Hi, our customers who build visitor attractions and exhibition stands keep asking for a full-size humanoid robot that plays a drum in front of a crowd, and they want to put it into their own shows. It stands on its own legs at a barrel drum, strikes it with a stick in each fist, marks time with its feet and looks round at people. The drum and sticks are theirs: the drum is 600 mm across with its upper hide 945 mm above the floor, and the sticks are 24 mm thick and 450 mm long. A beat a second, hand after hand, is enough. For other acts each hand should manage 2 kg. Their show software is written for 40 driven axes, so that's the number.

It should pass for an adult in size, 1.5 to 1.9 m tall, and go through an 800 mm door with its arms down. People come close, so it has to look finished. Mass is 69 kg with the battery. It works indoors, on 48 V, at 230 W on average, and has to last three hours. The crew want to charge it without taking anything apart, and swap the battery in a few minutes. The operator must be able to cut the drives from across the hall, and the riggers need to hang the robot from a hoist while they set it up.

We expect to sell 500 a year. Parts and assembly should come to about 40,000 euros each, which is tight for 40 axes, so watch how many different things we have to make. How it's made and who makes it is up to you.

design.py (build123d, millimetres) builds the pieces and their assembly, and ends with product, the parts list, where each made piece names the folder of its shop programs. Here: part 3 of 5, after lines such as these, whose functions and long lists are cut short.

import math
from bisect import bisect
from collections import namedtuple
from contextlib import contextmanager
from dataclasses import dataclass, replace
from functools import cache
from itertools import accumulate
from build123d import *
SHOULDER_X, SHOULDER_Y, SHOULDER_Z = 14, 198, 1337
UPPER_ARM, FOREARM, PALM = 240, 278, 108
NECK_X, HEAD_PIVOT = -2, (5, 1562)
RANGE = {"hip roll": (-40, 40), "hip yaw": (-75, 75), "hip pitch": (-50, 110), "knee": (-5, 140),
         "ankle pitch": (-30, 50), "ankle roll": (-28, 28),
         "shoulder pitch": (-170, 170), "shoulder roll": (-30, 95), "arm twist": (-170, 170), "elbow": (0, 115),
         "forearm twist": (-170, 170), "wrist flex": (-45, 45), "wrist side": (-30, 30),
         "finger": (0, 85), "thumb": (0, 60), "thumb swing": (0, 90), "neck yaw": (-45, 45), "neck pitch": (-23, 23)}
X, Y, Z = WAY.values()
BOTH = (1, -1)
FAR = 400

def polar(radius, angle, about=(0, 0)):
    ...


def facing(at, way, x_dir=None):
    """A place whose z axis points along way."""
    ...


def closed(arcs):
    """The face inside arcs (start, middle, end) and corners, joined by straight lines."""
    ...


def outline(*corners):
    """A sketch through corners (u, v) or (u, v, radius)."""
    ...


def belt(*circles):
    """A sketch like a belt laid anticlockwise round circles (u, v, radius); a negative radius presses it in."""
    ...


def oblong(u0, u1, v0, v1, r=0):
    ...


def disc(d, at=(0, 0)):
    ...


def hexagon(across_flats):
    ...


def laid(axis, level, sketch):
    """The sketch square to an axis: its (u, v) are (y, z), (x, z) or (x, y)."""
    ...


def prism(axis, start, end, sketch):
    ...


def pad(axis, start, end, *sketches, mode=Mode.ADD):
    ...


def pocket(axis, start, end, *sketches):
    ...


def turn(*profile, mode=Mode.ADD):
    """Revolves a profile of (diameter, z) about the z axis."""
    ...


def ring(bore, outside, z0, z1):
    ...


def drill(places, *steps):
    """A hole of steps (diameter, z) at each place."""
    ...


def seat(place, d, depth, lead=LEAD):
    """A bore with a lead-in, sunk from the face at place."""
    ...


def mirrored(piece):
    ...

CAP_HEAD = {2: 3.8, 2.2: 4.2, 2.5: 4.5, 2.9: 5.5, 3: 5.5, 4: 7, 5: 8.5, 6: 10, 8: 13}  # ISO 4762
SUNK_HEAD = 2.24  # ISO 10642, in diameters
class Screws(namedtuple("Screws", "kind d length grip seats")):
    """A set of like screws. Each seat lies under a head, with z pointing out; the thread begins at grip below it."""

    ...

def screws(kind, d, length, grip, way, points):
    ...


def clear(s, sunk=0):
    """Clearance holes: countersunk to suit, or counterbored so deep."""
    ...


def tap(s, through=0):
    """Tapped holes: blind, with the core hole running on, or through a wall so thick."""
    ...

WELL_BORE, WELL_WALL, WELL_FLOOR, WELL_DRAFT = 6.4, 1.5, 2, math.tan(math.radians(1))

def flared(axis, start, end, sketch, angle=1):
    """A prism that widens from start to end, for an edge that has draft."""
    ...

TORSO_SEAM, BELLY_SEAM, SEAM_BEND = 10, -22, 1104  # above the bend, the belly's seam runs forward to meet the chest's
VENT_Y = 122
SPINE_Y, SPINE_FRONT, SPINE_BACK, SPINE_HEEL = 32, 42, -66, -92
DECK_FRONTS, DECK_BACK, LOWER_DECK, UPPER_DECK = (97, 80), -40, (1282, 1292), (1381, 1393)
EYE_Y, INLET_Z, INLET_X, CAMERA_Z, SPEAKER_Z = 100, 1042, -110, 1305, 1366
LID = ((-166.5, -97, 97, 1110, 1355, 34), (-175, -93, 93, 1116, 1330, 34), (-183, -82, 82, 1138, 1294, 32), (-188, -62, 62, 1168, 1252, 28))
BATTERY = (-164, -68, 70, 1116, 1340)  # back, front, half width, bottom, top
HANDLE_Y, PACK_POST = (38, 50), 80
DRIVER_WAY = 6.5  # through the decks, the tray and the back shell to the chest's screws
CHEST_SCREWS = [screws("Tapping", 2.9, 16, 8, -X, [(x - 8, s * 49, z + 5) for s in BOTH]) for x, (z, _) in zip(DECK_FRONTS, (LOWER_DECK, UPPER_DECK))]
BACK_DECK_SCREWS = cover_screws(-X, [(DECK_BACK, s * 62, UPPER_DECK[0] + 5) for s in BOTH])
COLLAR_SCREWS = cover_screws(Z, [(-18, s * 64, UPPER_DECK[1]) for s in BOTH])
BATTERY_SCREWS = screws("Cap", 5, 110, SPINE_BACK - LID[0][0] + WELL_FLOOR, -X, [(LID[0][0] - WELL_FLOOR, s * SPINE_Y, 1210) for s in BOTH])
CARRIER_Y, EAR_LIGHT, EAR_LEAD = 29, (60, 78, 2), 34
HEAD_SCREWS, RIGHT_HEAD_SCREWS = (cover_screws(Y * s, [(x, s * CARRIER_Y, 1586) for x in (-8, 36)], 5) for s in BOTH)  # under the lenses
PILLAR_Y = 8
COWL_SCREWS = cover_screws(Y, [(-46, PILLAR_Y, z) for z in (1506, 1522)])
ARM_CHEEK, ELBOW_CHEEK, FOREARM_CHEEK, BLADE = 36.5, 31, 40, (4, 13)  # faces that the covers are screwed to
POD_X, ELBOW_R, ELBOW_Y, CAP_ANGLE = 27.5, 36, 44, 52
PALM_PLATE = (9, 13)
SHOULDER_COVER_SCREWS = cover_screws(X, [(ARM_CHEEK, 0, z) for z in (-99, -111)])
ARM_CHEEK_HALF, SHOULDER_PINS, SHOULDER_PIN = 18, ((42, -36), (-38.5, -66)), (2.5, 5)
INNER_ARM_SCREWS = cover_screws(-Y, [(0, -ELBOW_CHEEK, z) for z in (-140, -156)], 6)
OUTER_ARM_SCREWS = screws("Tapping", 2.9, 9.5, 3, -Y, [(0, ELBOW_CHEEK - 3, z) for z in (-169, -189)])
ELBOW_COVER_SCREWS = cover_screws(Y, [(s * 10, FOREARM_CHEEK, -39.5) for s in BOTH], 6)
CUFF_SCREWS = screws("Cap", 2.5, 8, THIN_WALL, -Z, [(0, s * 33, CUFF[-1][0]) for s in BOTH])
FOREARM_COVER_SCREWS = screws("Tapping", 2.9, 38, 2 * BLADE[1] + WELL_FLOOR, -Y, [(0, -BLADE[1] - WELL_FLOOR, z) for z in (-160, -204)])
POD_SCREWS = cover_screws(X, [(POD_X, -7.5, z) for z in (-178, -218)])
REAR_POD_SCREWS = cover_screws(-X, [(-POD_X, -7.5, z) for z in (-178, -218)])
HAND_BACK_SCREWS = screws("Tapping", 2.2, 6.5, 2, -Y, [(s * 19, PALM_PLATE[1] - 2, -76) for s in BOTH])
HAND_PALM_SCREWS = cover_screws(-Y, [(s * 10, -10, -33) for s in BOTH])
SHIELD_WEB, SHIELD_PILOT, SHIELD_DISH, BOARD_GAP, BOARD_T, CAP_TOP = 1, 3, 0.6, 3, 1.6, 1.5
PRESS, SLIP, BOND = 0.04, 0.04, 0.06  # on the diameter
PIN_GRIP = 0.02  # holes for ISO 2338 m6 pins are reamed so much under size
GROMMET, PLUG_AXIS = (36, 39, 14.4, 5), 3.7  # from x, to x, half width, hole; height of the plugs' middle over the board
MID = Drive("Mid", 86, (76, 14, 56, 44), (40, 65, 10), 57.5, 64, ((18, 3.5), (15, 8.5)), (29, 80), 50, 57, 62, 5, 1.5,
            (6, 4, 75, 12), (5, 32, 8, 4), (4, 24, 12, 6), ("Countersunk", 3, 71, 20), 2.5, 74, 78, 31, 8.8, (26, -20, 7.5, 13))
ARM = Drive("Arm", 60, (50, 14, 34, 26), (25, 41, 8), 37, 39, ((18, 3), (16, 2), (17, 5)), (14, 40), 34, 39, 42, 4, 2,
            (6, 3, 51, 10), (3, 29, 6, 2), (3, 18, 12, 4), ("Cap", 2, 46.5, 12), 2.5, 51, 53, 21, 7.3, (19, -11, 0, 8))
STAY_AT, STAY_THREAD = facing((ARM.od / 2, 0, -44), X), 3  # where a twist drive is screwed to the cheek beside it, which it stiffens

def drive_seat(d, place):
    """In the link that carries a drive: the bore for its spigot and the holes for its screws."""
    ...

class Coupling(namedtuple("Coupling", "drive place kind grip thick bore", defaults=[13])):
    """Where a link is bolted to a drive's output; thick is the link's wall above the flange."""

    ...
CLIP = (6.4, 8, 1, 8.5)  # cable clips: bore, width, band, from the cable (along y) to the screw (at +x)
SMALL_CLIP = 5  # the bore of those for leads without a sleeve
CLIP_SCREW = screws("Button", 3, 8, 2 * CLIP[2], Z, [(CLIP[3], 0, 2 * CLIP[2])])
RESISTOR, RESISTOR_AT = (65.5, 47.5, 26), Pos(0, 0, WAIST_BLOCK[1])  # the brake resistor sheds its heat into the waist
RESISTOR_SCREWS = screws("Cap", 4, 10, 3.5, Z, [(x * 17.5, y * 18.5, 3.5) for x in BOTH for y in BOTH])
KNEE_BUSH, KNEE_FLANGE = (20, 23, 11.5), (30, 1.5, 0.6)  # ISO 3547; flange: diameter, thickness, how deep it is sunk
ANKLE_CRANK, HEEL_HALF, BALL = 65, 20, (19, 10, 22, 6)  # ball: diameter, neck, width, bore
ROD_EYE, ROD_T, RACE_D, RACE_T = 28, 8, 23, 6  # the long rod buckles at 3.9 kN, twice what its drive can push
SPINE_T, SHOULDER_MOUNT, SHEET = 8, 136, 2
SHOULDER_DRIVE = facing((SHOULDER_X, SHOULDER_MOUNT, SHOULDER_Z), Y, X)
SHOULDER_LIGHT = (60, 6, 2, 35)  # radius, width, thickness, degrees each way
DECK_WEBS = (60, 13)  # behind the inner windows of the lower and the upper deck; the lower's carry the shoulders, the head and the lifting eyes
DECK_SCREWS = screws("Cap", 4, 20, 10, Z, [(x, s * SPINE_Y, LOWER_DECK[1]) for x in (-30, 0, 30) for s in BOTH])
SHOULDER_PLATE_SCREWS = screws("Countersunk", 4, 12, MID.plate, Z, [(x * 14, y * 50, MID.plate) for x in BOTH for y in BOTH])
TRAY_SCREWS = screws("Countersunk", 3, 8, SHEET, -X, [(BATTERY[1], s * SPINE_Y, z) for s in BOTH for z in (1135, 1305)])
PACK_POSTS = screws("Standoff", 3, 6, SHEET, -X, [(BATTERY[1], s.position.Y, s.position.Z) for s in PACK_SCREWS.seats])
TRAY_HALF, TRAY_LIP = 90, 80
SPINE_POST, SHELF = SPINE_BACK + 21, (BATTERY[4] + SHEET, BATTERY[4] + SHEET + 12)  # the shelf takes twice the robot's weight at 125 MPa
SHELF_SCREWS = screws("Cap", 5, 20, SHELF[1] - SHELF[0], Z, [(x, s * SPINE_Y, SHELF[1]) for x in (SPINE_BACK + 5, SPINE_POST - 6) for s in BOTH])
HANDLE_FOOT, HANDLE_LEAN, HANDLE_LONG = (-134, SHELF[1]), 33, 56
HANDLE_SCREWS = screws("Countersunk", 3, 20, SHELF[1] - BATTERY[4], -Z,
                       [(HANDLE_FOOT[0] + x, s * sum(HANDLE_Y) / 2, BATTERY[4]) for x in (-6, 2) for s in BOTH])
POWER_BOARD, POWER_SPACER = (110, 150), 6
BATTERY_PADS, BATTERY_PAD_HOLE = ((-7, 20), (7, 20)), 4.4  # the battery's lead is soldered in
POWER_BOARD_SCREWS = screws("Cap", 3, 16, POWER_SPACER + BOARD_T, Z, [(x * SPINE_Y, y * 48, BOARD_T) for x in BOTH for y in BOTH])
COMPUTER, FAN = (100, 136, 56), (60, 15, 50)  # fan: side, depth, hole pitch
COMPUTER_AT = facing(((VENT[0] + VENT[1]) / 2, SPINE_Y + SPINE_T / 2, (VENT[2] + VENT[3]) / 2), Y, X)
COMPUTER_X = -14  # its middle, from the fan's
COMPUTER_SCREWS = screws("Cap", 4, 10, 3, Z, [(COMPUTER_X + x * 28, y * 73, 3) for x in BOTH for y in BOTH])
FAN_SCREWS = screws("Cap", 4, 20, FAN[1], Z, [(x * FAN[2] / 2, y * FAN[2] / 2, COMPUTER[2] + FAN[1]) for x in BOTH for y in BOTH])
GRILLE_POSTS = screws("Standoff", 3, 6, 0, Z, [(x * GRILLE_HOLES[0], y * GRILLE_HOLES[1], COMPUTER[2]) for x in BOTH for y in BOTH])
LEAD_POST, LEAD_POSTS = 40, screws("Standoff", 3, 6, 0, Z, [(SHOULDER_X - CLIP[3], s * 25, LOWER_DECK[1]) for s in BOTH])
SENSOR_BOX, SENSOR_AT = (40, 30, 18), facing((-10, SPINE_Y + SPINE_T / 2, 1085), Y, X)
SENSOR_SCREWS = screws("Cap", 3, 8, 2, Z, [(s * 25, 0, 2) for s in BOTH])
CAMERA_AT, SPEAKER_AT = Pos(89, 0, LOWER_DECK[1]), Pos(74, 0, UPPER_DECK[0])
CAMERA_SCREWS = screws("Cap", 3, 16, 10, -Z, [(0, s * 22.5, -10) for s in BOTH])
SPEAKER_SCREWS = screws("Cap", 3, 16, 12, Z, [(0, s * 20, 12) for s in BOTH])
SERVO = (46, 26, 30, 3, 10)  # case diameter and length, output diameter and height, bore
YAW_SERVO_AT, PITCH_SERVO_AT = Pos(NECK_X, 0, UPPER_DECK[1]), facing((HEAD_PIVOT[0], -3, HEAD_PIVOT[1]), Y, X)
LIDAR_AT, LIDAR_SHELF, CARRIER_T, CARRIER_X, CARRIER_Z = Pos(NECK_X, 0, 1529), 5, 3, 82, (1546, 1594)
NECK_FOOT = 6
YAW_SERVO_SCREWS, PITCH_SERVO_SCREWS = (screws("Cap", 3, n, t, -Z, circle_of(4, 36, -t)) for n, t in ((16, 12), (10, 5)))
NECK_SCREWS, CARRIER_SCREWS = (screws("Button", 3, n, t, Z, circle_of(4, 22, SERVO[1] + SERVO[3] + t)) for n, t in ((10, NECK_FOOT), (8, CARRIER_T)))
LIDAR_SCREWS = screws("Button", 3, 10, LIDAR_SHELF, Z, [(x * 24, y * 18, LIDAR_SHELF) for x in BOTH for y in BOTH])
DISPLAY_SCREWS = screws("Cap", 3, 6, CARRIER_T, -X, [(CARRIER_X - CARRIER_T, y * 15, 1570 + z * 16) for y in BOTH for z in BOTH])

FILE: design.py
def deck(levels, nose, web, chest):
    """What the two decks share: the outline, the cable windows and the threads for the shoulder plates."""
    half = [(nose, 62, 12), (SHOULDER_X + 22, 120, 20), (SHOULDER_X + 22, SHOULDER_MOUNT),
            (SHOULDER_X - 22, SHOULDER_MOUNT), (SHOULDER_X - 22, 120, 20), (DECK_BACK, 84, 20)]
    pad("z", *levels, outline(*half, *[(x, -y, *r) for x, y, *r in half[::-1]]))
    pocket("z", *levels, *[oblong(DECK_BACK + web, nose - chest.grip, s * 41, s * 57, 4.5) for s in BOTH], *[oblong(-22, 50, s * 71, s * 89, 7) for s in BOTH])
    clear(chest)
    pocket("x", DECK_BACK, DECK_BACK + web, *[disc(DRIVER_WAY, tuple(s.position)[1:]) for s in chest.seats])
    for turned in (0, 180):
        tap(SHOULDER_PLATE_SCREWS.at(Pos(SHOULDER_X, 0, 0) * Rot(0, 0, turned) * Pos(-SHOULDER_X, 0, 0) * SHOULDER_DRIVE))


def make_lower_deck():
    with BuildPart() as plate:
        deck(LOWER_DECK, DECK_FRONTS[0], DECK_WEBS[0], CHEST_SCREWS[0])
        pocket("z", *LOWER_DECK, oblong(-28, 72, -21, 21, 9))
        clear(DECK_SCREWS)
        clear(CAMERA_SCREWS.at(CAMERA_AT))
        tap(LEAD_POSTS)
    return plate.part


def make_upper_deck():
    with BuildPart() as plate:
        deck(UPPER_DECK, DECK_FRONTS[1], DECK_WEBS[1], CHEST_SCREWS[1])
        pocket("z", *UPPER_DECK, disc(14, (NECK_X, 0)), oblong(28, 56, -22, 22, 7), *[disc(8, (TORSO_SEAM, s * EYE_Y)) for s in BOTH])  # eyes: M8
        clear(YAW_SERVO_SCREWS.at(YAW_SERVO_AT))
        clear(SPEAKER_SCREWS.at(SPEAKER_AT))
        for bolts in (BACK_DECK_SCREWS, COLLAR_SCREWS):
            tap(bolts)
    return plate.part


def make_shoulder_plate():
    with BuildPart() as plate:
        pad("z", 0, MID.plate, oblong(-66, 66, -64, 64, 57))
        drive_seat(MID, Location())
        clear(SHOULDER_PLATE_SCREWS)
        pocket("z", 0, MID.plate, disc(4, (SHOULDER_LIGHT[0], 0)))  # for the light's lead
    return plate.part


def channel(web, tips, v0, v1, t):
    """The section of a sheet bent twice: the web's outer face at u = web, the flanges' outer faces at v0 and v1."""
    inner = web + math.copysign(t, tips - web)
    return outline((tips, v0), (web, v0, 2 * t), (web, v1, 2 * t), (tips, v1), (tips, v1 - t), (inner, v1 - t, t), (inner, v0 + t, t), (tips, v0 + t))


DOCK_Z, DOCK_NOSE, DOCK_T = 1170, (14, 14), 12  # the battery plugs itself in as it slides home; nose: half width, length
TRAY_WINDOW, TRAY_WINGS = (-15, 15, DOCK_Z - 15, DOCK_Z + 15, 5), (1145, 1315)
DOCK_SCREWS = screws("Countersunk", 3, 8, SHEET, -X, [(BATTERY[1], 0, DOCK_Z + s * 27) for s in BOTH])


def make_battery_tray():
    lip = BATTERY[2] - 4
    with BuildPart() as tray:
        pad("y", -lip, lip, channel(SPINE_BACK, BATTERY[1] - TRAY_LIP, BATTERY[3] - SHEET, BATTERY[4] + SHEET, SHEET))
        pad("x", BATTERY[1], SPINE_BACK, oblong(-TRAY_HALF, TRAY_HALF, *TRAY_WINGS, 6))
        pocket("x", BATTERY[1], SPINE_BACK, oblong(*TRAY_WINDOW), *[disc(DRIVER_WAY, tuple(s.position)[1:]) for s in CHEST_SCREWS[0].seats])
        for bolts in (TRAY_SCREWS, DOCK_SCREWS, BATTERY_SCREWS, HANDLE_SCREWS, PACK_POSTS):
            clear(bolts)
    return tray.part


def make_handle_shelf():
    end, wide = HANDLE_FOOT[0] - 12, HANDLE_Y[1] + 2
    half = [(SPINE_POST, SPINE_Y + 9, 4), (-115, wide, 20), (end, wide, 4), (end, wide - 18, 4), (-60, SPINE_Y - 11, 9)]
    with BuildPart() as shelf:
        pad("z", *SHELF, outline(*half, *[(x, -y, r) for x, y, r in half[::-1]]))
        clear(SHELF_SCREWS)
        clear(HANDLE_SCREWS)
    return shelf.part


def make_pack_handle():
    x, z = HANDLE_FOOT
    top = polar(HANDLE_LONG, 90 + HANDLE_LEAN, HANDLE_FOOT)
    with BuildPart() as handle:
        pad("y", -HANDLE_Y[1], HANDLE_Y[1], outline((x - 10, z), (x + 10, z), (*polar(9, HANDLE_LEAN, top), 5), (*polar(-9, HANDLE_LEAN, top), 5)))
        pocket("x", -FAR, 0, oblong(-HANDLE_Y[0], HANDLE_Y[0], z - 20, z + 38, 6.5))
        tap(HANDLE_SCREWS)
    return handle.part


def make_power_board():
    with BuildPart() as board:
        pad("z", 0, BOARD_T, oblong(-POWER_BOARD[0] / 2, POWER_BOARD[0] / 2, -POWER_BOARD[1] / 2, POWER_BOARD[1] / 2, 4))
        pocket("z", 0, BOARD_T, *[disc(3.2, tuple(s.position)[:2]) for s in POWER_BOARD_SCREWS.seats])
        pocket("z", 0, BOARD_T, *[disc(BATTERY_PAD_HOLE, p) for p in BATTERY_PADS])
    return board.part


def make_neck_frame():
    foot, shelf = UPPER_DECK[1] + SERVO[1] + SERVO[3], LIDAR_AT.position.Z
    with BuildPart() as frame:
        pad("z", foot, foot + NECK_FOOT, belt((NECK_X, 0, 17), (-41, PILLAR_Y, 0), (-41, -PILLAR_Y, 0)))
        pad("y", -PILLAR_Y, PILLAR_Y, outline((-41, foot), (-28, foot), (-28, 1440, 9), (-37, 1466, 20), (-37, shelf),
                                              (-52, shelf), (-52, 1490, 20), (-41, 1446, 20)))
        pad("z", shelf, shelf + LIDAR_SHELF, outline((-52, -PILLAR_Y), (-30, -23, 4), (27, -23, 4), (27, 23, 4), (-30, 23, 4), (-52, PILLAR_Y)))
        pad("y", -PILLAR_Y, PITCH_SERVO_AT.position.Y, belt((*HEAD_PIVOT, 22), (-18, shelf, 0), (27, shelf, 0)))
        pocket("z", foot, foot + NECK_FOOT, disc(12, (NECK_X, 0)))
        pocket("y", -PILLAR_Y, 0, disc(12, HEAD_PIVOT))
        for bolts in (NECK_SCREWS.at(YAW_SERVO_AT), LIDAR_SCREWS.at(LIDAR_AT), PITCH_SERVO_SCREWS.at(PITCH_SERVO_AT)):
            clear(bolts)
        tap(COWL_SCREWS, through=2 * PILLAR_Y)
    return frame.part


CARRIER_TIPS, CARRIER_BORES = HEAD_PIVOT[0] - 20, (12, 25)

def make_head_carrier():
    with BuildPart() as carrier:
        pad("z", *CARRIER_Z, channel(CARRIER_X, CARRIER_TIPS, -CARRIER_Y, CARRIER_Y, CARRIER_T))
        for s, d in zip(BOTH, CARRIER_BORES):
            pocket("y", 0, s * CARRIER_Y, disc(d, HEAD_PIVOT))
        clear(CARRIER_SCREWS.at(PITCH_SERVO_AT))
        clear(DISPLAY_SCREWS)
        for bolts in (HEAD_SCREWS, RIGHT_HEAD_SCREWS):
            tap(bolts, through=CARRIER_T)
    return carrier.part


# ---------------------------------------------------------------- arm brackets, about the shoulder and the elbow
SHOULDER_OUTPUT = Coupling(MID, facing((0, SHOULDER_MOUNT - SHOULDER_Y, 0), Y, X), "Cap", 5, 11.3)
ARM_ROLL_DRIVE, TWIST_DRIVE = facing((30, 0, 0), X, -Y), facing((0, 0, -119), -Z, X)
ELBOW_MOUNT, ELBOW_WEB = 27, 9
ELBOW_DRIVE, FOREARM_DRIVE = facing((0, ELBOW_MOUNT, -UPPER_ARM), Y, Z), facing((0, 0, -107), -Z, Y)
ARM_ROLL_OUTPUT = Coupling(MID, facing(ARM_ROLL_DRIVE.position, X, Z), "Countersunk", 9, 9)
TWIST_OUTPUT = Coupling(ARM, facing(TWIST_DRIVE.position, -Z, Y), "Cap", 10, 10)
ELBOW_OUTPUT = Coupling(ARM, facing((0, ELBOW_MOUNT, 0), Y, Z), "Countersunk", 6, 6)
FOREARM_OUTPUT = Coupling(ARM, facing(FOREARM_DRIVE.position, -Z, Y), "Cap", 6, 6)
RING_R, CHEEK_INNER = ARM.od / 2 + 1.5, ARM.od / 2 + 0.05
ARM_STAY, FOREARM_STAY = (42, 16), (37.5, 12)  # the cheek's face at its stay screw, and the screw's length
ELBOW_GROOVE = 36.5  # floor of the cable way


def stay_screw(cheek, length):
    """About its drive, from the outer face of the cheek."""
    grip = cheek - ARM.od / 2
    return Screws("Countersunk", STAY_THREAD, length, grip, [STAY_AT * Pos(0, 0, grip)])


def corner_reliefs(inner, floor):
    """Where a drive stands between two cheeks, the mill's corners are sunk into cheek and floor."""
    return [disc(6.2, (s * (inner - 2.1), floor + 2.1)) for s in BOTH]


def make_shoulder_bracket():
    face, x0 = SHOULDER_MOUNT - SHOULDER_Y + MID.stand - MID.pilot, ARM_ROLL_DRIVE.position.X
    with BuildPart() as bracket:
        pad("y", face, face + MID.pilot + SHOULDER_OUTPUT.thick, belt((0, 0, 28), (x0, -28, 0), (x0, 28, 0)))
        pad("x", x0, x0 + MID.plate, belt((0, 0, 44), (face + 9.5, 37, -9), (face, 28, 0), (face, -28, 0), (face + 9.5, -37, -9)))
        SHOULDER_OUTPUT.cut()
        drive_seat(MID, ARM_ROLL_DRIVE)
        pocket("y", face + 4, 0, oblong(-40, 0, -3.1, 3.1))  # cable way
    return bracket.part


def make_upper_arm_bracket():
    """The arm hangs on its front cheek, which is thickest at the cable way: 150 MPa at the shoulder's peak torque."""
    face, top = ARM_ROLL_DRIVE.position.X + MID.stand - MID.pilot, TWIST_DRIVE.position.Z
    outer, inner, bottom, half = face + MID.pilot + ARM_ROLL_OUTPUT.thick, CHEEK_INNER, top - ARM.plate, ARM_CHEEK_HALF
    neck, stay = -42, ARM_STAY[0]
    with BuildPart() as bracket:
        pad("x", face, outer, belt((0, 0, 28), (-half - 12, -34, -12), (-half, neck, 0), (half, neck, 0), (half + 12, -34, -12)))
        pad("y", -half, half, outline((outer, neck), (face, neck), (face, -46, 8.5), (inner, -52), (inner, top), (ARM_CHEEK, top),
                                      (ARM_CHEEK, -92, 9), (stay, -80), (stay, -69, 9), (outer, -58)),
            oblong(-ARM_CHEEK, -inner, top, -93))
        pad("z", bottom, top, belt((ARM_CHEEK, half, 0), (0, 0, RING_R), (-ARM_CHEEK, half, 0), (-ARM_CHEEK, -half, 0), (0, 0, RING_R),
                                   (ARM_CHEEK, -half, 0)))
        pocket("y", -RING_R, RING_R, *corner_reliefs(inner, top))
        ARM_ROLL_OUTPUT.cut()
        drive_seat(ARM, TWIST_DRIVE)
        clear(stay_screw(*ARM_STAY).at(TWIST_DRIVE))
        pocket("x", inner, outer, oblong(-7, 7, -62, -48, 4))  # cable way
        for turned in (0, 180):
            tap(SHOULDER_COVER_SCREWS.at(Rot(0, 0, turned)), through=ARM_CHEEK - inner)
    return bracket.part


def make_elbow_bracket():
    top, face = TWIST_DRIVE.position.Z - ARM.stand + ARM.pilot, ELBOW_MOUNT + ARM.plate
    under, inner = top - ARM.pilot - TWIST_OUTPUT.thick, face - ELBOW_WEB
    with BuildPart() as bracket:
        pad("z", under, top, belt((14, face, 0), (-14, face, 0), (0, 0, 21), (-14, -face, 0), (14, -face, 0), (0, 0, 21)))
        pad("y", inner, face, belt((14, under, 0), (-14, under, 0), (-23, 35 - UPPER_ARM, -9), (0, -UPPER_ARM, RING_R + 1), (23, 35 - UPPER_ARM, -9)))
        pad("x", -14, 14, outline((face, -163), (face, top), (-face, top), (-face, -163), (5 - face, -163), (5 - face, under, 4.2),
                                  (inner, under, 4.2), (inner, -163)))
        seat(facing((0, inner, -UPPER_ARM), -Y), ARM.od + 0.1, ELBOW_WEB - ARM.plate)
        TWIST_OUTPUT.cut()
        drive_seat(ARM, ELBOW_DRIVE)
        clear(OUTER_ARM_SCREWS, 6)
        tap(INNER_ARM_SCREWS, through=6)
    return bracket.part


def make_forearm_bracket():
    """The elbow's plate runs on into the outer cheek without a step: 160 MPa at the arm twist's peak torque."""
    face, top, inner = ELBOW_MOUNT + ARM.stand - ARM.pilot, FOREARM_DRIVE.position.Z, CHEEK_INNER
    half, neck, tip, stay, foot = 15, -29, -34, FOREARM_STAY[0], 35.5
    flank = ((inner, top), (foot, top), (foot, -73, 9), (stay, -67.5), (stay, -57.5, 4), (FOREARM_CHEEK, -53))
    with BuildPart() as bracket:
        pad("y", face, FOREARM_CHEEK, belt((0, 0, 20), (-half, neck, 0), (half, neck, 0)))
        pad("x", -half, half, outline((FOREARM_CHEEK, neck), (face, neck), (face, -31, 9), (inner, -37.5), *flank))
        pad("x", -half, half, outline((-FOREARM_CHEEK, tip), (-inner, tip), *[(-y, *rest) for y, *rest in flank]))
        pad("z", top - ARM.plate, top, belt((half, foot, 0), (-half, foot, 0), (0, 0, RING_R), (-half, -foot, 0), (half, -foot, 0), (0, 0, RING_R)))
        pocket("x", -RING_R, RING_R, *corner_reliefs(inner, top))
        ELBOW_OUTPUT.cut()
        drive_seat(ARM, FOREARM_DRIVE)
        clear(stay_screw(*FOREARM_STAY).at(FOREARM_DRIVE))
        pocket("y", ELBOW_GROOVE, FOREARM_CHEEK, oblong(-3.1, 3.1, -44, 0))  # cable way
        pocket("y", inner, FOREARM_CHEEK, oblong(-6, 6, -52, -39, 3.2))
        tap(CUFF_SCREWS)
        for turned in (0, 180):
            tap(ELBOW_COVER_SCREWS.at(Rot(0, 0, turned)), through=FOREARM_CHEEK - inner)
    return bracket.part


# ---------------------------------------------------------------- wrist
CROSS_HALF, WRIST_EAR, WRIST_PIN = 8, (8.1, 12, 6.5), 4  # ear: inner face, outer face, radius
WRIST_SEAT = WRIST_PIN - PIN_GRIP
WRIST_BALL, WRIST_EYE = (10, 5, 20, 3), (14, 3)  # ball: diameter, neck, width, bore; eye: diameter, width
ANCHOR, WRIST_LEVER = (6, -140), 19  # y and z of the actuators' upper ends; y of their lower ends on the hand
WRIST_ACTUATOR = (18, 96, 138, 22)  # diameter, case length, length between the eyes at mid stroke, stroke each way


def make_forearm_frame():
    top, half = FOREARM_DRIVE.position.Z - ARM.stand + ARM.pilot, BLADE[0]
    under, (inner, outer, r) = top - ARM.pilot - FOREARM_OUTPUT.thick, WRIST_EAR
    with BuildPart() as frame:
        pad("z", under, top, disc(42))
        pad("x", -half, half, outline((BLADE[1], under, 3.2), (18, under), (18, top), (-18, top), (-18, under), (-BLADE[1], under, 3.2),
                                      (-BLADE[1], -226, 9), (-11, -240), (1, -240), (BLADE[1], -212, 9)))
        pad("x", -r, r, disc(10, ANCHOR))
        pad("x", -POD_X, POD_X, *[oblong(s.position.Y - 3.3, s.position.Y + 3.3, s.position.Z - 4, s.position.Z + 4) for s in POD_SCREWS.seats])
        pad("x", -outer, outer, belt((1, -240, 0), (-11, -240, 0), (-2, -252, 9), (-25.6, -270.5, -20), (0, -FOREARM, r), (13, -259, -12)))
        pocket("y", -BLADE[1], r, oblong(-inner, inner, -FOREARM - 20, 27 - FOREARM, 3.2))
        pocket("x", -half, half, oblong(-7, 4, under - 15, under, 3.2))  # cable way
        FOREARM_OUTPUT.cut()
        pocket("x", -outer, outer, disc(WRIST_SEAT, (0, -FOREARM)), disc(WRIST_BALL[3], ANCHOR))  # the anchor: M3
        clear(FOREARM_COVER_SCREWS)
        tap(POD_SCREWS)
        tap(REAR_POD_SCREWS)
    return frame.part


def make_wrist_cross():
    with BuildPart() as cross:
        pad("z", -5, 5, oblong(-CROSS_HALF, CROSS_HALF, -CROSS_HALF, CROSS_HALF, 3))
        for axis in "xy":
            pocket(axis, -CROSS_HALF, CROSS_HALF, disc(WRIST_PIN + 0.05))
    return cross.part


# ---------------------------------------------------------------- hand, about the wrist: fingers down, its back toward +y, the thumb at +x
FINGER_X = {"index": 28.5, "middle": 9.5, "ring": -9.5, "little": -28.5}
# A digit is drawn about its knuckle
PHALANX, FINGER_HALF, TONGUE_HALF, SLOT_HALF, FINGER_PIN = 40, 8, 4, 1.6, 2
FINGER_LEVER, LINK_ROOT, LINK_TIP = (7.5, -137.5), polar(6.5, -42.5), (6, 222)  # radius and angle of the driven pin; the link's two pins
FINGER_LINK = math.dist(LINK_ROOT, polar(*LINK_TIP, (0, -PHALANX)))
FINGER_ACTUATOR = (12, 16, 57, -6.5, 5.3)  # side, from, to, y of its axis, stroke each way
TIP_STUB, TIP_FROM, TIP_LONG, THUMB_NECK = 18, -10, 32, 8
DIGIT_SCREWS = screws("Cap", 2, 16, 13.5, Y, [(0, PALM_PLATE[1], z) for z in (38, 52)])
# +12V, GND, CANH, CANL, about the actuator's axis; the first stands out of the row as a key
BUS_PINS = ((-3, 1.5), (-1, 0), (1, 0), (3, 0))
HAND_BOARD, HAND_BOARD_AT = (35, -7, 14), Pos(0, FINGER_ACTUATOR[3], 0.5 + FINGER_ACTUATOR[2] - PALM)  # half length; from the palm's side, to the back's
HAND_BOARDS = {1: "Hand board", -1: "Right hand board"}
THUMB_SERVO_AT, THUMB_SLANT, THUMB_ROOT = Pos(28, -3, -22), 30, (31, -10)
THUMB_SERVO_SCREWS = screws("Cap", 2, 8, 4, Y, [(0, PALM_PLATE[1] + 3, z) for z in (-11, -19)])
THUMB_ARM_SCREWS = screws("Cap", 2, 6, 3, Z, [(0, s * 3, 3) for s in BOTH])
THUMB_AT = Pos(0, *THUMB_ROOT) * Rot(THUMB_SLANT, 0, 0) * Pos(0, 0, -FINGER_ACTUATOR[2])


@cache
def make_left_palm_frame():
    (inner, outer, r), (post, floor, level), back = WRIST_EAR, HAND_PALM_SCREWS.seats[0].position, PALM_PLATE[1]
    with BuildPart() as palm:
        pad("y", *PALM_PLATE, outline((r, -15), (-r, -15), (-r, -24, 3.2), (-22, -27, 4), (-34, -48, 9), (-34, -98, 3),
                                      (34, -98, 3), (33, -28, 3), (r, -24, 3.2)))
        pad("y", -outer, PALM_PLATE[1], belt((0, 0, r), (-r, -21, 0), (r, -21, 0)))
        pad("y", floor + WELL_FLOOR, PALM_PLATE[0], *[disc(6, (s * post, level)) for s in BOTH])
        pad("x", -r, r, outline((back, 4.5), (WRIST_LEVER + 4.5, 4.5, 4.5), (WRIST_LEVER + 4.5, -2, 4.5), (back + 2, -10, 4), (back + 2, -40),
                                (outer, -40), (outer, 0), (back, 0)))
        pocket("x", -r, r, oblong(-inner, inner, -15, 20, 3.2), disc(WRIST_BALL[3], (WRIST_LEVER, 0)))  # the lever: M3
        pocket("y", -outer, outer + 2, disc(WRIST_SEAT))
        pocket("y", 0, 2 * WRIST_LEVER, disc(2.5))  # for the punch that drives the pin out, once the actuators' screws are off
        for x in FINGER_X.values():
            clear(DIGIT_SCREWS.at(Pos(x, 0, -PALM)))
        clear(THUMB_SERVO_SCREWS.at(THUMB_SERVO_AT))
        clear(HAND_BACK_SCREWS, 2)
        tap(HAND_PALM_SCREWS)
    return palm.part


def pin_holes(*spots, running=()):
    pocket("x", -FINGER_HALF, FINGER_HALF, *[disc(FINGER_PIN, p) for p in spots], *[disc(FINGER_PIN + 0.05, p) for p in running])


def make_finger_base():
    under = FINGER_ACTUATOR[3] + FINGER_ACTUATOR[0] / 2
    with BuildPart() as base:
        pad("x", -TONGUE_HALF, TONGUE_HALF, belt((PALM_PLATE[0], FINGER_ACTUATOR[2], 0), (under, FINGER_ACTUATOR[2], 0), (under - 4, 9, -4), (0, 0, 3.8),
                                                 (*LINK_ROOT, 2.8), (PALM_PLATE[0] - 6, 6, 6)))
        pocket("y", -10, 10, oblong(-SLOT_HALF, SLOT_HALF, -20, 10, 1.55))
        pin_holes(LINK_ROOT, running=[(0, 0)])
        clear(DIGIT_SCREWS)
    return base.part


def make_finger_phalanx():
    gap = TONGUE_HALF + 0.1
    with BuildPart() as phalanx:
        pad("x", -FINGER_HALF, FINGER_HALF, belt((0, 0, 7), (*polar(*FINGER_LEVER), 3), (0, -PHALANX, 7)))
        pocket("y", -10, 10, oblong(-gap, gap, -18, 20, 3.2), oblong(-gap, gap, -60, -31, 3.2))
        pocket("y", -10, 4.5, oblong(-gap, gap, -60, 20))
        pin_holes((0, 0), polar(*FINGER_LEVER), (0, -PHALANX))
    return phalanx.part


def make_finger_end():
    stub = TIP_FROM - TIP_STUB
    with BuildPart() as end:
        pad("x", -TONGUE_HALF, TONGUE_HALF, belt((0, 0, 4), (*polar(*LINK_TIP), 2.8), (-7.5, -11, -4), (-3.5, stub, 0), (3.5, stub, 0), (7.5, -9, -4)))
        pocket("y", -10, 10, oblong(-SLOT_HALF, SLOT_HALF, -8.5, 20, 1.55))
        pin_holes(polar(*LINK_TIP), running=[(0, 0)])
    return end.part


def make_thumb_end():
    gap, stub = TONGUE_HALF + 0.1, TIP_FROM - THUMB_NECK
    with BuildPart() as end:
        pad("x", -FINGER_HALF, FINGER_HALF, belt((0, 0, 7), (*polar(*FINGER_LEVER), 3), (-7, stub, 0), (7, stub, 0)))
        pad("x", -TONGUE_HALF, TONGUE_HALF, oblong(-3.5, 3.5, stub - TIP_STUB, stub))
        pocket("y", -10, 10, oblong(-gap, gap, -13, 20, 3.2))
        pin_holes((0, 0), polar(*FINGER_LEVER))
    return end.part


def make_finger_link():
    with BuildPart() as link:
        pad("z", -1.5, 1.5, belt((0, 0, 2.2), (FINGER_LINK, 0, 2.2)))
        pocket("z", -1.5, 1.5, *[disc(FINGER_PIN + 0.05, (x, 0)) for x in (0, FINGER_LINK)])
    return link.part


def make_fingertip():
    with BuildPart() as tip:
        turn((0, 0), (15.5, 0), (13.5, -TIP_LONG, 6), (0, -TIP_LONG))
        loft([laid("z", z, oblong(-TONGUE_HALF - e, TONGUE_HALF + e, -3.5 - e, 3.5 + e)) for z, e in ((0, 0.25), (-TIP_STUB, 0.03))], mode=Mode.SUBTRACT)
    return tip.part


def make_thumb_arm():
    on_digit = lambda y, z: tuple((THUMB_AT * Pos(0, y, z)).position)[1:]
    level = lambda y, z: (on_digit(y, 0)[0] - (z - on_digit(y, 0)[1]) * math.tan(math.radians(THUMB_SLANT)), z)
    inner, outer = PALM_PLATE
    with BuildPart() as arm:
        pad("x", -6, 6, outline((-6, 0), (*level(inner, 0), 3.2), on_digit(inner, 32), on_digit(outer, 32), (*level(outer, 3), 6), (-6, 3)))
        clear(THUMB_ARM_SCREWS)
        clear(DIGIT_SCREWS.at(THUMB_AT))
    return arm.part


def bus_holes(side):
    """For each finger, from its first pin on. In the right hand the actuators stand turned round."""
    return [[(x + side * u, side * v) for u, v in BUS_PINS] for x in FINGER_X.values()]


def hand_board_outline(side):
    half, *across = HAND_BOARD
    return oblong(-half, half, *sorted(side * y for y in across), 3)


def hand_board(side):
    with BuildPart() as board:
        pad("z", 0, BOARD_T, hand_board_outline(side))
        pocket("z", 0, BOARD_T, *[disc(0.9, p) for finger in bus_holes(side) for p in finger])
    return board.part


def make_hand_board():
    return hand_board(1)


def make_right_hand_board():
    return hand_board(-1)


def make_right_palm_frame():
    return mirrored(make_left_palm_frame())


# ---------------------------------------------------------------- standard parts and bought units
SOCKET = {2: 1.5, 2.2: 1.5, 2.5: 2, 2.9: 2, 3: 2.5, 4: 3, 5: 4, 6: 5, 8: 6}


class Port(namedtuple("Port", "kind place")):
    """A unit's socket, or the place where its wires leave; z points out."""

    def cut(self):
        wide, high, deep = PORT_SIZE[self.kind]
        add(prism("z", -deep, 0, oblong(-wide / 2, wide / 2, -high / 2, high / 2)).moved(self.place), mode=Mode.SUBTRACT)


def port(kind, at, out, row=None):
    return Port(kind, facing(at, out, row))


def front_port(kind, y, z=38):
    return port(kind, (COMPUTER_X + COMPUTER[0] / 2, y, z), X, Y)


PORT_SIZE = {"JST GH 2": (4, 4.4, 3), "JST GH 4": (6.4, 4.4, 3), "JST PH 2": (6, 4.7, 4.5), "JST PH 4": (10, 4.7, 4.5), "JST PH 6": (14, 4.7, 4.5),
             "JST PH 10": (22, 4.7, 4.5), "Micro-Fit 2x1": (4.2, 7.2, 6), "XT30": (10.4, 5.4, 6), "XT90": (21.3, 10.2, 10)}
BULLETS = {"XT30": (2, 5), "XT90": (4.5, 11)}  # diameter, pitch
FAN_HEADER = port("JST GH 2", (-48, 30, COMPUTER[2]), Z, Y)
COMPUTER_PORTS = {
    "Motion": {"supply": front_port("Micro-Fit 2x1", -52), "CAN": front_port("JST PH 10", 12), "inertial": front_port("JST GH 4", 50), "fan": FAN_HEADER,
               "link": port("JST GH 4", (-33, -50, 0), -Z, X), "light": port("JST GH 2", (26, -COMPUTER[1] / 2, 42), -Y, X),
               "battery": port("JST GH 4", (-14, 48, 0), -Z, X)},
    "Perception": {"supply": front_port("Micro-Fit 2x1", 52, 44), "lidar": front_port("JST GH 4", 20), "display": front_port("JST GH 4", 6, 44),
                   "camera": front_port("JST GH 4", -8, 32), "speaker": front_port("JST PH 2", -22, 48), "fan": FAN_HEADER,
                   "link": port("JST GH 4", (-33, 50, 0), -Z, X), "light": port("JST GH 2", (26, COMPUTER[1] / 2, 42), Y, X)}}
SENSOR_PORTS = [port(kind, (SENSOR_BOX[0] / 2, 0, 11), X, Y) for kind in ("JST GH 4", "JST PH 6")]
DISPLAY_PORTS = [port("JST GH 4", (CARRIER_X, -10, 1536), -X, Y), *(port("JST GH 2", (CARRIER_X, s * 18, 1606), -X, Y) for s in BOTH)]
DOCK_PORTS = {name: port(kind, (SPINE_BACK + DOCK_T, y, DOCK_Z + z), X, Y)
              for name, kind, y, z in (("load", "XT90", 0, 15), ("charge", "XT30", -8, -2), ("data", "JST GH 4", 9, -2), ("pilot", "JST GH 2", 4, -16))}
CAMERA_PORT, LIGHT_PORT = port("JST GH 4", (-12.5, -32, 14), -X, Y), port("lead", (SHOULDER_LIGHT[0], 0, 0), -Z)
RESISTOR_PORT, TERMINATOR_PORT = port("lead", (-RESISTOR[0] / 2, 0, 13), -X), port("lead", (6, 0, 2), X)
CHARGE_PORT, CABLE_PORT = port("solder", (0, 0, -14), -Z), port("M12 power 2", (0, 0, 54), Z)
THUMB_PORTS = port("lead", (-7, 7, -20), -X), port("lead", (-7, -5, -3.5), -X)
DIGIT_PORT = port("solder", (0, FINGER_ACTUATOR[3], FINGER_ACTUATOR[2] + 2.6), Z, X)
WRIST_PORT, SERVO_PORT, LIDAR_PORT = port("lead", (9, 0, -22), X), port("JST PH 4", (SERVO[0] / 2, 0, 13), X, Y), port("lead", (-32.5, 13, -34), -X - Z * 1.5)
SPEAKER_PORT, FAN_PORT, EAR_PORT = port("lead", (-10, -12, -15), -X), port("lead", (-FAN[0] / 2, 22, 12), -X), port("lead", (EAR_LEAD, 0, 0), -Z)


def make_cable_clip(d=CLIP[0]):
    _, wide, band, reach = CLIP
    with BuildPart() as clip:
        pad("y", -wide / 2, wide / 2, disc(d + 2 * band, (0, d / 2 + band)), oblong(0, reach + 4, 0, 2 * band))
        pocket("y", -wide / 2, wide / 2, disc(d, (0, d / 2 + band)))
        clear(CLIP_SCREW)
    return clip.part


TIE_MOUNT = (10, 3.5)  # side, height; the cable runs along y


def make_tie_mount():
    side, high = TIE_MOUNT
    with BuildPart() as mount:
        pad("z", 0, 1, oblong(-side / 2, side / 2, -side / 2, side / 2, 1))
        pad("z", 0, high, oblong(-2, 2, -3.5, 3.5))
        pocket("x", -2, 2, oblong(-2, 2, 1, high - 0.9))
    return mount.part


def make_screw(kind, d, length):
    head = {"Cap": [(CAP_HEAD[d], 0), (CAP_HEAD[d], d)], "Button": [(1.9 * d, 0), (1.8 * d, 0.2 * d), (d, 0.55 * d)],
            "Tapping": [(CAP_HEAD[d], 0), (CAP_HEAD[d], 0.5 * d), (1.25 * d, 0.82 * d)],
            "Countersunk": [(d, (1 - SUNK_HEAD) * d / 2), (SUNK_HEAD * d, 0)]}[kind]
    top = head[-1][1]
    with BuildPart() as screw:
        turn((0, -length), (d, -length), *([] if kind == "Countersunk" else [(d, 0)]), *head, (0, top))
        pocket("z", top - 0.45 * d, top, hexagon(SOCKET[d] * (1 if kind == "Cap" else 0.8)))
    return screw.part


def make_pin(d, length):
    lead = min(0.1 * d, 0.8)
    with BuildPart() as pin:
        turn((0, 0), (d - 2 * lead, 0), (d, lead), (d, length - lead), (d - 2 * lead, length), (0, length))
    return pin.part


def make_grooved_pin(d, length):
    """The grooves raise ridges at the end that goes in last; drawn as a band"""
    with BuildPart() as pin:
        turn((0, 0), (d - 0.4, 0), (d, 0.2), (d, length - 2.3), (d + 0.08, length - 1.8), (d + 0.08, length - 0.2), (d - 0.4, length), (0, length))
    return pin.part


def make_knee_bush():
    (bore, outside, length), (flange, t, _) = KNEE_BUSH, KNEE_FLANGE
    with BuildPart() as bush:
        turn((bore + 0.02, t), (flange, t), (flange, 0), (outside + 0.06, 0), (outside + 0.06, t - length + 0.6), (outside - 0.4, t - length),
             (bore + 0.02, t - length))
    return bush.part


def make_lock_nut():
    with BuildPart() as nut:
        pad("z", 0, 2.8, hexagon(5.5))
        pad("z", 0, 4, disc(5.4))
        pocket("z", 0, 4, disc(3))
    return nut.part


def swivel_ball(size):
    """The inner ring of a high-tilt spherical bearing, with its two necks; its bore runs along y."""
    d, neck, width, bore = size
    with BuildPart() as ball:
        Sphere(d / 2, rotation=(90, 0, 0))
        pad("y", -width / 2, width / 2, disc(neck))
        pocket("y", -width / 2, width / 2, disc(bore + 0.05))
    return ball.part


def make_rod_bearing_race():
    with BuildPart() as race:
        pad("y", -RACE_T / 2, RACE_T / 2, disc(RACE_D + PRESS / 2))
        Sphere(BALL[0] / 2 + 0.04, rotation=(90, 0, 0), mode=Mode.SUBTRACT)
    return race.part


def wrist_eye(toward):
    d, width = WRIST_EYE
    pad("y", -width / 2, width / 2, disc(d), oblong(-2, 2, 0, 10 * toward))
    Sphere(WRIST_BALL[0] / 2 + 0.04, rotation=(90, 0, 0), mode=Mode.SUBTRACT)


def make_wrist_actuator_case():
    d, long, _, stroke = WRIST_ACTUATOR
    with BuildPart() as case:
        turn((0, -9), (d - 6, -9), (d, -13), (d, 3 - long), (d - 6, -long), (5.1, -long), (5.1, 3 - long), (9.1, 3 - long),
             (9.1, 9 - long + 2 * stroke), (0, 9 - long + 2 * stroke))
        wrist_eye(-1)
    return case.part


def make_wrist_actuator_rod():
    _, long, middle, stroke = WRIST_ACTUATOR
    nut = middle - long + 3 + stroke
    with BuildPart() as rod:
        turn((0, 8), (5, 8), (5, nut), (9, nut), (9, nut + 6), (0, nut + 6))
        wrist_eye(1)
    return rod.part


def make_finger_actuator_case():
    side, z0, z1, y, stroke = FINGER_ACTUATOR
    with BuildPart() as case:
        pad("z", z0, z1, oblong(-side / 2, side / 2, y - side / 2, y + side / 2, 2))
        pad("z", z1, z1 + 2.6, *[disc(0.7, (u, y + v)) for u, v in BUS_PINS])
        drill([Pos(0, y, z0)], (5.1, 5 + 2 * stroke), (5.1, 2), (2.9, 2), (2.9, 0))
        tap(DIGIT_SCREWS)
    return case.part


def make_finger_actuator_rod():
    _, z0, _, y, stroke = FINGER_ACTUATOR
    with BuildPart() as rod:
        pad("x", -1.4, 1.4, belt((y - 1.3, 0, 2.1), (y + 1.3, 0, 2.1)))
        pad("z", 1.5, z0 + 2 + stroke, disc(2.7, (0, y)))
        pad("z", z0 + 2 + stroke, z0 + 5 + stroke, disc(5, (0, y)))
        pocket("x", -2, 2, belt((y - 1.3, 0, 1.03), (y + 1.3, 0, 1.03)))
    return rod.part


def make_thumb_servo_case():
    with BuildPart() as case:
        pad("z", -23, -2, oblong(-7, 7, -8, 12, 2))
        pocket("z", -8, -2, disc(11.1))
        tap(THUMB_SERVO_SCREWS)
    return case.part


def make_thumb_servo_output():
    with BuildPart() as output:
        pad("z", -7.9, 0, disc(11))
        tap(THUMB_ARM_SCREWS)
    return output.part


def make_neck_servo_case():
    d, long, out, _, bore = SERVO
    with BuildPart() as case:
        turn((bore, 0), (d, 0), (d, long - 1), (d - 2, long), (out + 0.1, long), (out + 0.1, long - 8), (bore, long - 8))
        tap(PITCH_SERVO_SCREWS)
        SERVO_PORT.cut()
    return case.part


def make_neck_servo_output():
    _, long, out, high, bore = SERVO
    with BuildPart() as output:
        ring(bore, out, long - 7.9, long + high)
        tap(CARRIER_SCREWS)
    return output.part


def make_lidar():
    with BuildPart() as lidar:
        pad("z", -38, 0, oblong(-32.5, 32.5, -32.5, 32.5, 12))
        turn((0, -38), (40, -38), (40, -60, 18), (0, -60))
        tap(LIDAR_SCREWS)
    return lidar.part


def make_face_display():
    with BuildPart() as display:
        pad("x", CARRIER_X, CARRIER_X + 7, oblong(-30, 30, 1512, 1618, 10))
        pad("x", CARRIER_X + 7, CARRIER_X + 11, disc(10, (0, 1610)))
        tap(DISPLAY_SCREWS, through=5)
        for socket in DISPLAY_PORTS:
            socket.cut()
    return display.part


def make_ear_light():
    with BuildPart() as light:
        ring(*EAR_LIGHT[:2], 0, EAR_LIGHT[2])
    return light.part


def make_shoulder_light():
    radius, wide, thick, angle = SHOULDER_LIGHT
    with BuildPart() as light:
        ring(2 * radius - wide, 2 * radius + wide, 0, thick)
        pad("z", 0, thick, outline((0, 0), polar(2 * radius, -angle), polar(2 * radius, angle)), mode=Mode.INTERSECT)
    return light.part


def computer_case(ports):
    long, wide, high = COMPUTER
    with BuildPart() as computer:
        pad("z", 0, high, oblong(COMPUTER_X - long / 2, COMPUTER_X + long / 2, -wide / 2, wide / 2, 5))
        pad("z", 0, 3, oblong(COMPUTER_X - 36, COMPUTER_X + 36, -wide / 2 - 10, wide / 2 + 10, 4))
        pocket("z", high - 14, high, *[oblong(-FAR, FAR, y - 2, y + 2) for y in range(-18, 19, 6)])
        clear(COMPUTER_SCREWS)
        tap(FAN_SCREWS)
        tap(GRILLE_POSTS)
        for socket in ports.values():
            socket.cut()
    return computer.part


def make_computer_fan():
    """Frame and hub."""
    side, deep, pitch = FAN
    with BuildPart() as fan:
        pad("z", 0, deep, oblong(-side / 2, side / 2, -side / 2, side / 2, 5))
        pocket("z", 0, deep, disc(57), *[disc(4.3, (x * pitch / 2, y * pitch / 2)) for x in BOTH for y in BOTH])
        pad("z", 0, deep - 1, disc(29))
        pad("z", 0, 2.4, oblong(-29, 29, -1.5, 1.5), oblong(-1.5, 1.5, -29, 29))
    return fan.part


def standoff(long):
    with BuildPart() as post:
        pad("z", 0, long, hexagon(5.5))
        pad("z", -GRILLE_POSTS.length, 0, disc(3))
        pocket("z", long - 8, long, disc(3))
    return post.part


def make_grille_post():
    return standoff(VENT_Y - COMPUTER_AT.position.Y - COMPUTER[2])


def make_lead_post():
    return standoff(LEAD_POST)


def make_pack_post():
    return standoff(PACK_POST)


def sensor_box(socket):
    long, wide, high = SENSOR_BOX
    with BuildPart() as box:
        pad("z", 0, high, oblong(-long / 2, long / 2, -wide / 2, wide / 2, 3))
        pad("z", 0, 2, oblong(-30, 30, -6, 6, 3))
        clear(SENSOR_SCREWS)
        socket.cut()
    return box.part


def make_depth_camera():
    with BuildPart() as camera:
        pad("x", -12.5, 12.5, oblong(-45, 45, 0, 25, 10))
        tap(CAMERA_SCREWS)
        CAMERA_PORT.cut()
    return camera.part


def make_speaker():
    with BuildPart() as speaker:
        pad("x", -10, 12, oblong(-28, 28, -30, 0, 4))
        pocket("x", 10, 12, disc(24, (0, -15)))
        tap(SPEAKER_SCREWS)
    return speaker.part


def make_battery():
    back, front, half, z0, z1 = BATTERY
    with BuildPart() as battery:
        pad("x", back, front - 3, oblong(-half, half, z0, z1 - 0.5, 9))
        pad("x", LID[0][0], front, oblong(8 - half, half - 8, z0 + 8, z1 - 12, 9))
        clear(BATTERY_SCREWS)
        add(dock_nose(0.1), mode=Mode.SUBTRACT)
    return battery.part


def dock_nose(play=0):
    half = DOCK_NOSE[0] + play
    return flared("x", SPINE_BACK, SPINE_BACK - DOCK_NOSE[1], oblong(-half, half, DOCK_Z - half, DOCK_Z + half, 5), -6)


def make_battery_dock():
    """The fixed half of the battery's connector; its tapered nose floats, and leads the blades in"""
    x = SPINE_BACK + DOCK_T
    with BuildPart() as dock:
        pad("x", SPINE_BACK, x, oblong(-18, 18, DOCK_Z - 33, DOCK_Z + 33, 6))
        add(dock_nose())
        tap(DOCK_SCREWS)
        for socket in DOCK_PORTS.values():
            socket.cut()
            if socket.kind in BULLETS:
                (d, pitch), (_, y, z) = BULLETS[socket.kind], socket.place.position
                pad("x", x - DOCK_T, x - 0.3, *[disc(d, (y + s * pitch / 2, z)) for s in BOTH])
    return dock.part


def make_brake_resistor():
    long, wide, high = RESISTOR
    with BuildPart() as resistor:
        pad("x", -long / 2, long / 2, oblong(-wide / 2, wide / 2, 0, RESISTOR_SCREWS.grip), outline((-13.5, 0), (13.5, 0), (13.5, high, 6), (-13.5, high, 6)))
        clear(RESISTOR_SCREWS)
    return resistor.part


def make_bus_terminator():
    with BuildPart() as terminator:
        pad("z", 0, 4, oblong(-6, 6, -3, 3, 1))
    return terminator.part


def make_main_switch():
    with BuildPart() as switch:
        turn((0, -14), (16, -14), (16, 0), (18, 0), (18, 1), (16, 2), (12.4, 2), (12.4, 1), (12, 1), (12, 2.5), (0, 2.5))
    return switch.part


def make_lifting_eye():
    """Its collar is screwed down on the sleeve, so the shank isn't bent."""
    with BuildPart() as eye:
        with Locations((0, 0, 27)):
            Torus(14, 3.4, rotation=(90, 0, 0))
        turn((0, -35), (8, -35), (8, 0), (15, 0), (15, 4), (10, 7), (9, 13), (0, 13))
    return eye.part


def make_socket_nut():
    with BuildPart() as nut:
        pad("z", 0, 3, hexagon(19))
        pocket("z", 0, 3, disc(16))
    return nut.part


def make_charge_socket():
    with BuildPart() as socket:
        turn((0, -14), (16, -14), (16, 0), (21, 0), (21, 2), (12, 2), (12, 10), (0, 10))  # IEC 61076-2-111
    return socket.part


def make_charge_plug():
    with BuildPart() as plug:
        turn((12, 3), (28, 3), (28, 32, 2), (15, 32), (12, 54), (0, 54), (0, 10), (12, 10))
        for z in (36, 41, 46):  # ribs of the strain relief
            turn((11, z), (16, z), (16, z + 2), (11, z + 2), mode=Mode.SUBTRACT)
    return plug.part


# ---------------------------------------------------------------- props
STICK_D, STICK_ENDS, STICK_SLANT, STICK_AT = 24, (-120, 330), {"right": 26, "left": 32}, (0, -30, -90)
DRUM_AT, DRUM, DRUM_LEGS = Pos(625, 20, 0), (300, 345, 455, 945), 345  # head and belly radius, bottom, top; radius of the feet


def make_drumstick():
    with BuildPart() as stick:
        turn((0, STICK_ENDS[0]), (STICK_D, STICK_ENDS[0], 8), (STICK_D, STICK_ENDS[1], 6), (0, STICK_ENDS[1]))
    return stick.part


def make_drum_barrel():
    head, belly, bottom, top = DRUM
    with BuildPart() as barrel:
        stave = [Vector(head, bottom + 25), Vector(belly, (bottom + top) / 2), Vector(head, top - 25)]
        revolve(laid("y", 0, closed([[Vector(0, bottom + 25)], stave, [Vector(0, top - 25)]])), Axis.Z)
        with Locations(*[Rot(0, 0, angle) * facing((belly, 0, (bottom + top) / 2), X) for angle in (55, 235)]):
            Torus(30, 5)  # carrying rings
    return barrel.part


def make_drum_head():
    with BuildPart() as hide:
        turn((0, 0), (2 * DRUM[0] + 4, 0), (2 * DRUM[0] - 14, 25, 8), (0, 25))
        with Locations(*[Rot(0, 0, 4 * k) * facing((DRUM[0] - 1, 0, 8), X) for k in range(90)]):
            Cone(7.5, 4, 10)  # tack heads
    return hide.part


def make_drum_stand():
    r, seat_z = DRUM_LEGS, DRUM[2]
    leg = [(r - 40, seat_z - 55), (r - 22, 70), (r - 8, 70), (r - 8, 40), (r + 8, 40), (r + 8, 70), (r + 22, 70), (r + 8, 200, 200),
           (r + 30, 330, 60), (r + 12, 400, 60), (r + 36, seat_z + 70, 18), (r - 14, seat_z + 70, 14), (r - 38, seat_z)]
    with BuildPart() as stand:
        for axis in "xy":
            pad(axis, -18, 18, outline(*leg, *[(-u, *rest) for u, *rest in leg[::-1]]))
            pad(axis, -12, 12, *[disc(56, (s * r, 28)) for s in BOTH])  # castors
    return stand.part


# ---------------------------------------------------------------- putting it together
HERE = Location()
SIDE = {1: "left", -1: "right"}
PLACES, BODIES, LINKS, MODULES, CLIPS, CASES = {}, {}, {}, {}, {}, {}
JOINS, JOINTS, LOOPS, COUPLES, DRIVES, TOOLS = [], [], [], [], [], []

# Pieces that serve both sides when they are turned over
TURNED_OVER = {**dict.fromkeys(("Hip yoke", "Knee crank", "Shoulder bracket"), Rot(180, 0, 0)),
               **dict.fromkeys(("Elbow bracket", "Forearm bracket", "Forearm frame", "Thumb arm", "Thumb servo case", "Finger base", "Finger phalanx",
                                "Finger end", "Thumb end", "Finger actuator case", "Finger actuator rod", "Outer forearm cover",
                                "Inner forearm cover"), Rot(0, 0, 180))}
BENCHES = [[]]  # the order of assembly, and the sub-assemblies that are being built beside it


def solve(error, low, high):
    """Where error passes through zero."""
    for _ in range(50):
        middle = (low + high) / 2
        low, high = (middle, high) if error(low) * error(middle) > 0 else (low, middle)
    return low


def join(how, first, *others):
    JOINS.extend([first, other, how] for other in others)


@contextmanager
def aside(name):
    BENCHES.append([])
    yield "@" + name
    steps = BENCHES.pop()
    BENCHES[-1].append({"group": name, "steps": steps})


@contextmanager
def held_off(copy, by):
    """The fitter holds a loose piece out of the way for these steps."""
    first = len(BENCHES[-1])
    yield
    for step in BENCHES[-1][first:]:
        step["aside"] = {copy: by}


class Link:
    """What moves as one. Its frame is that of a left limb; side -1 mirrors all that is placed on it."""

    def __init__(self, name, frame, side=1, joint=None):
        self.name, self.frame, self.side, self.joint, self.last = name, frame, side, joint, {}
        BODIES.setdefault(name, [])
        LINKS.setdefault((name, side), self)

    def point(self, p):
        x, y, z = (self.frame * Pos(Vector(p))).position
        return Vector(x, self.side * y, z)

    def points(self, *points):
        return [self.point(p) for p in points]

    def way(self, v):
        return self.point(v) - self.point((0, 0, 0))

    def handed(self, piece):
        return f"{SIDE[self.side].title()} {piece}"

    def put(self, piece, local=HERE):
        own = Plane(local * TURNED_OVER.get(piece, HERE) if self.side < 0 else local)
        PLACES.setdefault(piece, []).append(facing(self.point(own.origin), self.way(own.z_dir), self.way(own.x_dir)))
        self.last[piece] = copy = f"{piece}-{len(PLACES[piece])}"
        BODIES[self.name].append(copy)
        return copy

    def bring(self, copies, *moves):
        """A step of the order; the moves lead from its place outward."""
        path = [self.way(m) for m in moves]
        BENCHES[-1].append({"put": copies, **({"path": path} if path[1:] else {"from": path[0].normalized(), "travel": path[0].length} if path else {})})
        return copies

    def fit(self, piece, local=HERE, *moves):
        return self.bring([self.put(piece, local)], *moves)[0]

    def screw(self, bolts, place=HERE, reach=60, *moves):
        seats = bolts.at(place).seats
        return self.bring([self.put(f"{bolts.kind} screw {bolts.d}x{bolts.length}", s) for s in seats], Plane(seats[0]).z_dir * (bolts.length + reach), *moves)

    def cover(self, piece, bolts, place=HERE, travel=100):
        """A cover that goes on along its screws."""
        copy = self.fit(piece, place, Plane(place * bolts.seats[0]).z_dir * travel)
        self.screw(bolts, place, travel)
        return copy

    def clip(self, name, place, bore=CLIP[0]):
        copy = self.cover("Small cable clip" if bore == SMALL_CLIP else "Cable clip", CLIP_SCREW, place, 30)
        CLIPS[f"{SIDE[self.side]} {name}"] = {"by": copy, "at": self.point((place * Pos(0, 0, bore / 2 + CLIP[2])).position),
                                              "along": self.way(Plane(place).y_dir)}

    def tie_mount(self, name, piece, at, out, along, bundle):
        copy = self.fit("Tie mount", facing(at, out, along.cross(out)), out * 12)
        join("glue", self.last[piece], copy)
        CLIPS[name] = {"tie": copy, "at": self.point(Vector(at) + out * (TIE_MOUNT[1] + bundle / 2)), "along": self.way(along)}

    def carry(self, kind, joint, body, at, axis, frame, **more):
        prefix = "" if joint.startswith(("neck", "charge")) else SIDE[self.side] + " "
        way = self.way(axis) * (1 if kind == "slide" else self.side)
        JOINTS.append({"name": prefix + joint, "type": kind, "on": self.name, "moves": prefix + body, "at": self.point(at), "axis": way, **more})
        return Link(prefix + body, frame, self.side, prefix + joint)

    def hinge(self, joint, body, at, axis, angle=0, rest=HERE, limits=None):
        limits = limits or RANGE.get(joint)
        frame = self.frame * Pos(Vector(at)) * Location((0, 0, 0), tuple(axis), angle) * rest
        return self.carry("hinge", joint, body, at, axis, frame, **({"range": [v - angle for v in limits]} if limits else {}))

    def local(self, other, place=HERE):
        """A place on another link, as seen from this one."""
        return self.frame.inverse() * other.frame * place


ORIGIN, ALONG_X, ALONG_Y, HALF_TURN = (0, 0, 0), Rot(0, 90, 0), Rot(-90, 0, 0), Rot(0, 0, 180)


def fit_bearing(number, housing, shaft, place, way):
    rings = [housing.put(f"Bearing {number} outer ring", place), shaft.put(f"Bearing {number} inner ring", shaft.local(housing, place))]
    return housing.bring(rings, way)


def drive(link, by, torque, speed, **more):
    DRIVES.append({"joint": link.joint, "by": by, "rated": torque[0], "peak": torque[1], "speed": speed, **more})


class Module(namedtuple("Module", "drive link place board cap screw shut")):
    """shut: its leads are plugged in, and its lid put on, before it is bolted to its link."""

    def outer(self, spare=False):
        """The socket on the same side of both limbs, or the one beside it."""
        ref = "J3" if self.drive is not ARM and spare != (self.link.side < 0) else "J1"
        return {"board": self.board, "ref": ref, "keyed": "alike in use", **({"after": self.cap} if self.shut else {})}

    def inner(self):
        early = self.cap if self.shut else self.screw if self.drive is ARM else None
        return {"board": self.board, "ref": "J2", "fitted_in_place": True, "keyed": "alike in use", **({"after": early} if early else {})}

    def bore(self):
        return [self.link.point((self.place * Pos(0, 0, z)).position) for z in (self.drive.board_z + 3, self.drive.gear_back, self.drive.stand - 3)]

    def pins(self, bus):
        return FOUR if self.drive is ARM else SIX[:len(bus)]


def shut_drive(d, link, place):
    """The grommet goes over the outer lead, and the lid over both."""
    stand = Plane(place * Pos(sum(GROMMET[:2]) / 2, 0, d.board_z))
    link.fit("Drive grommet", facing(stand.origin, stand.x_dir * link.side, -stand.y_dir), stand.z_dir * -20)
    link.fit("Drive lid", place * d.lid(), stand.z_dir * -20)
    link.screw(d.lid_screws(), place, 20)
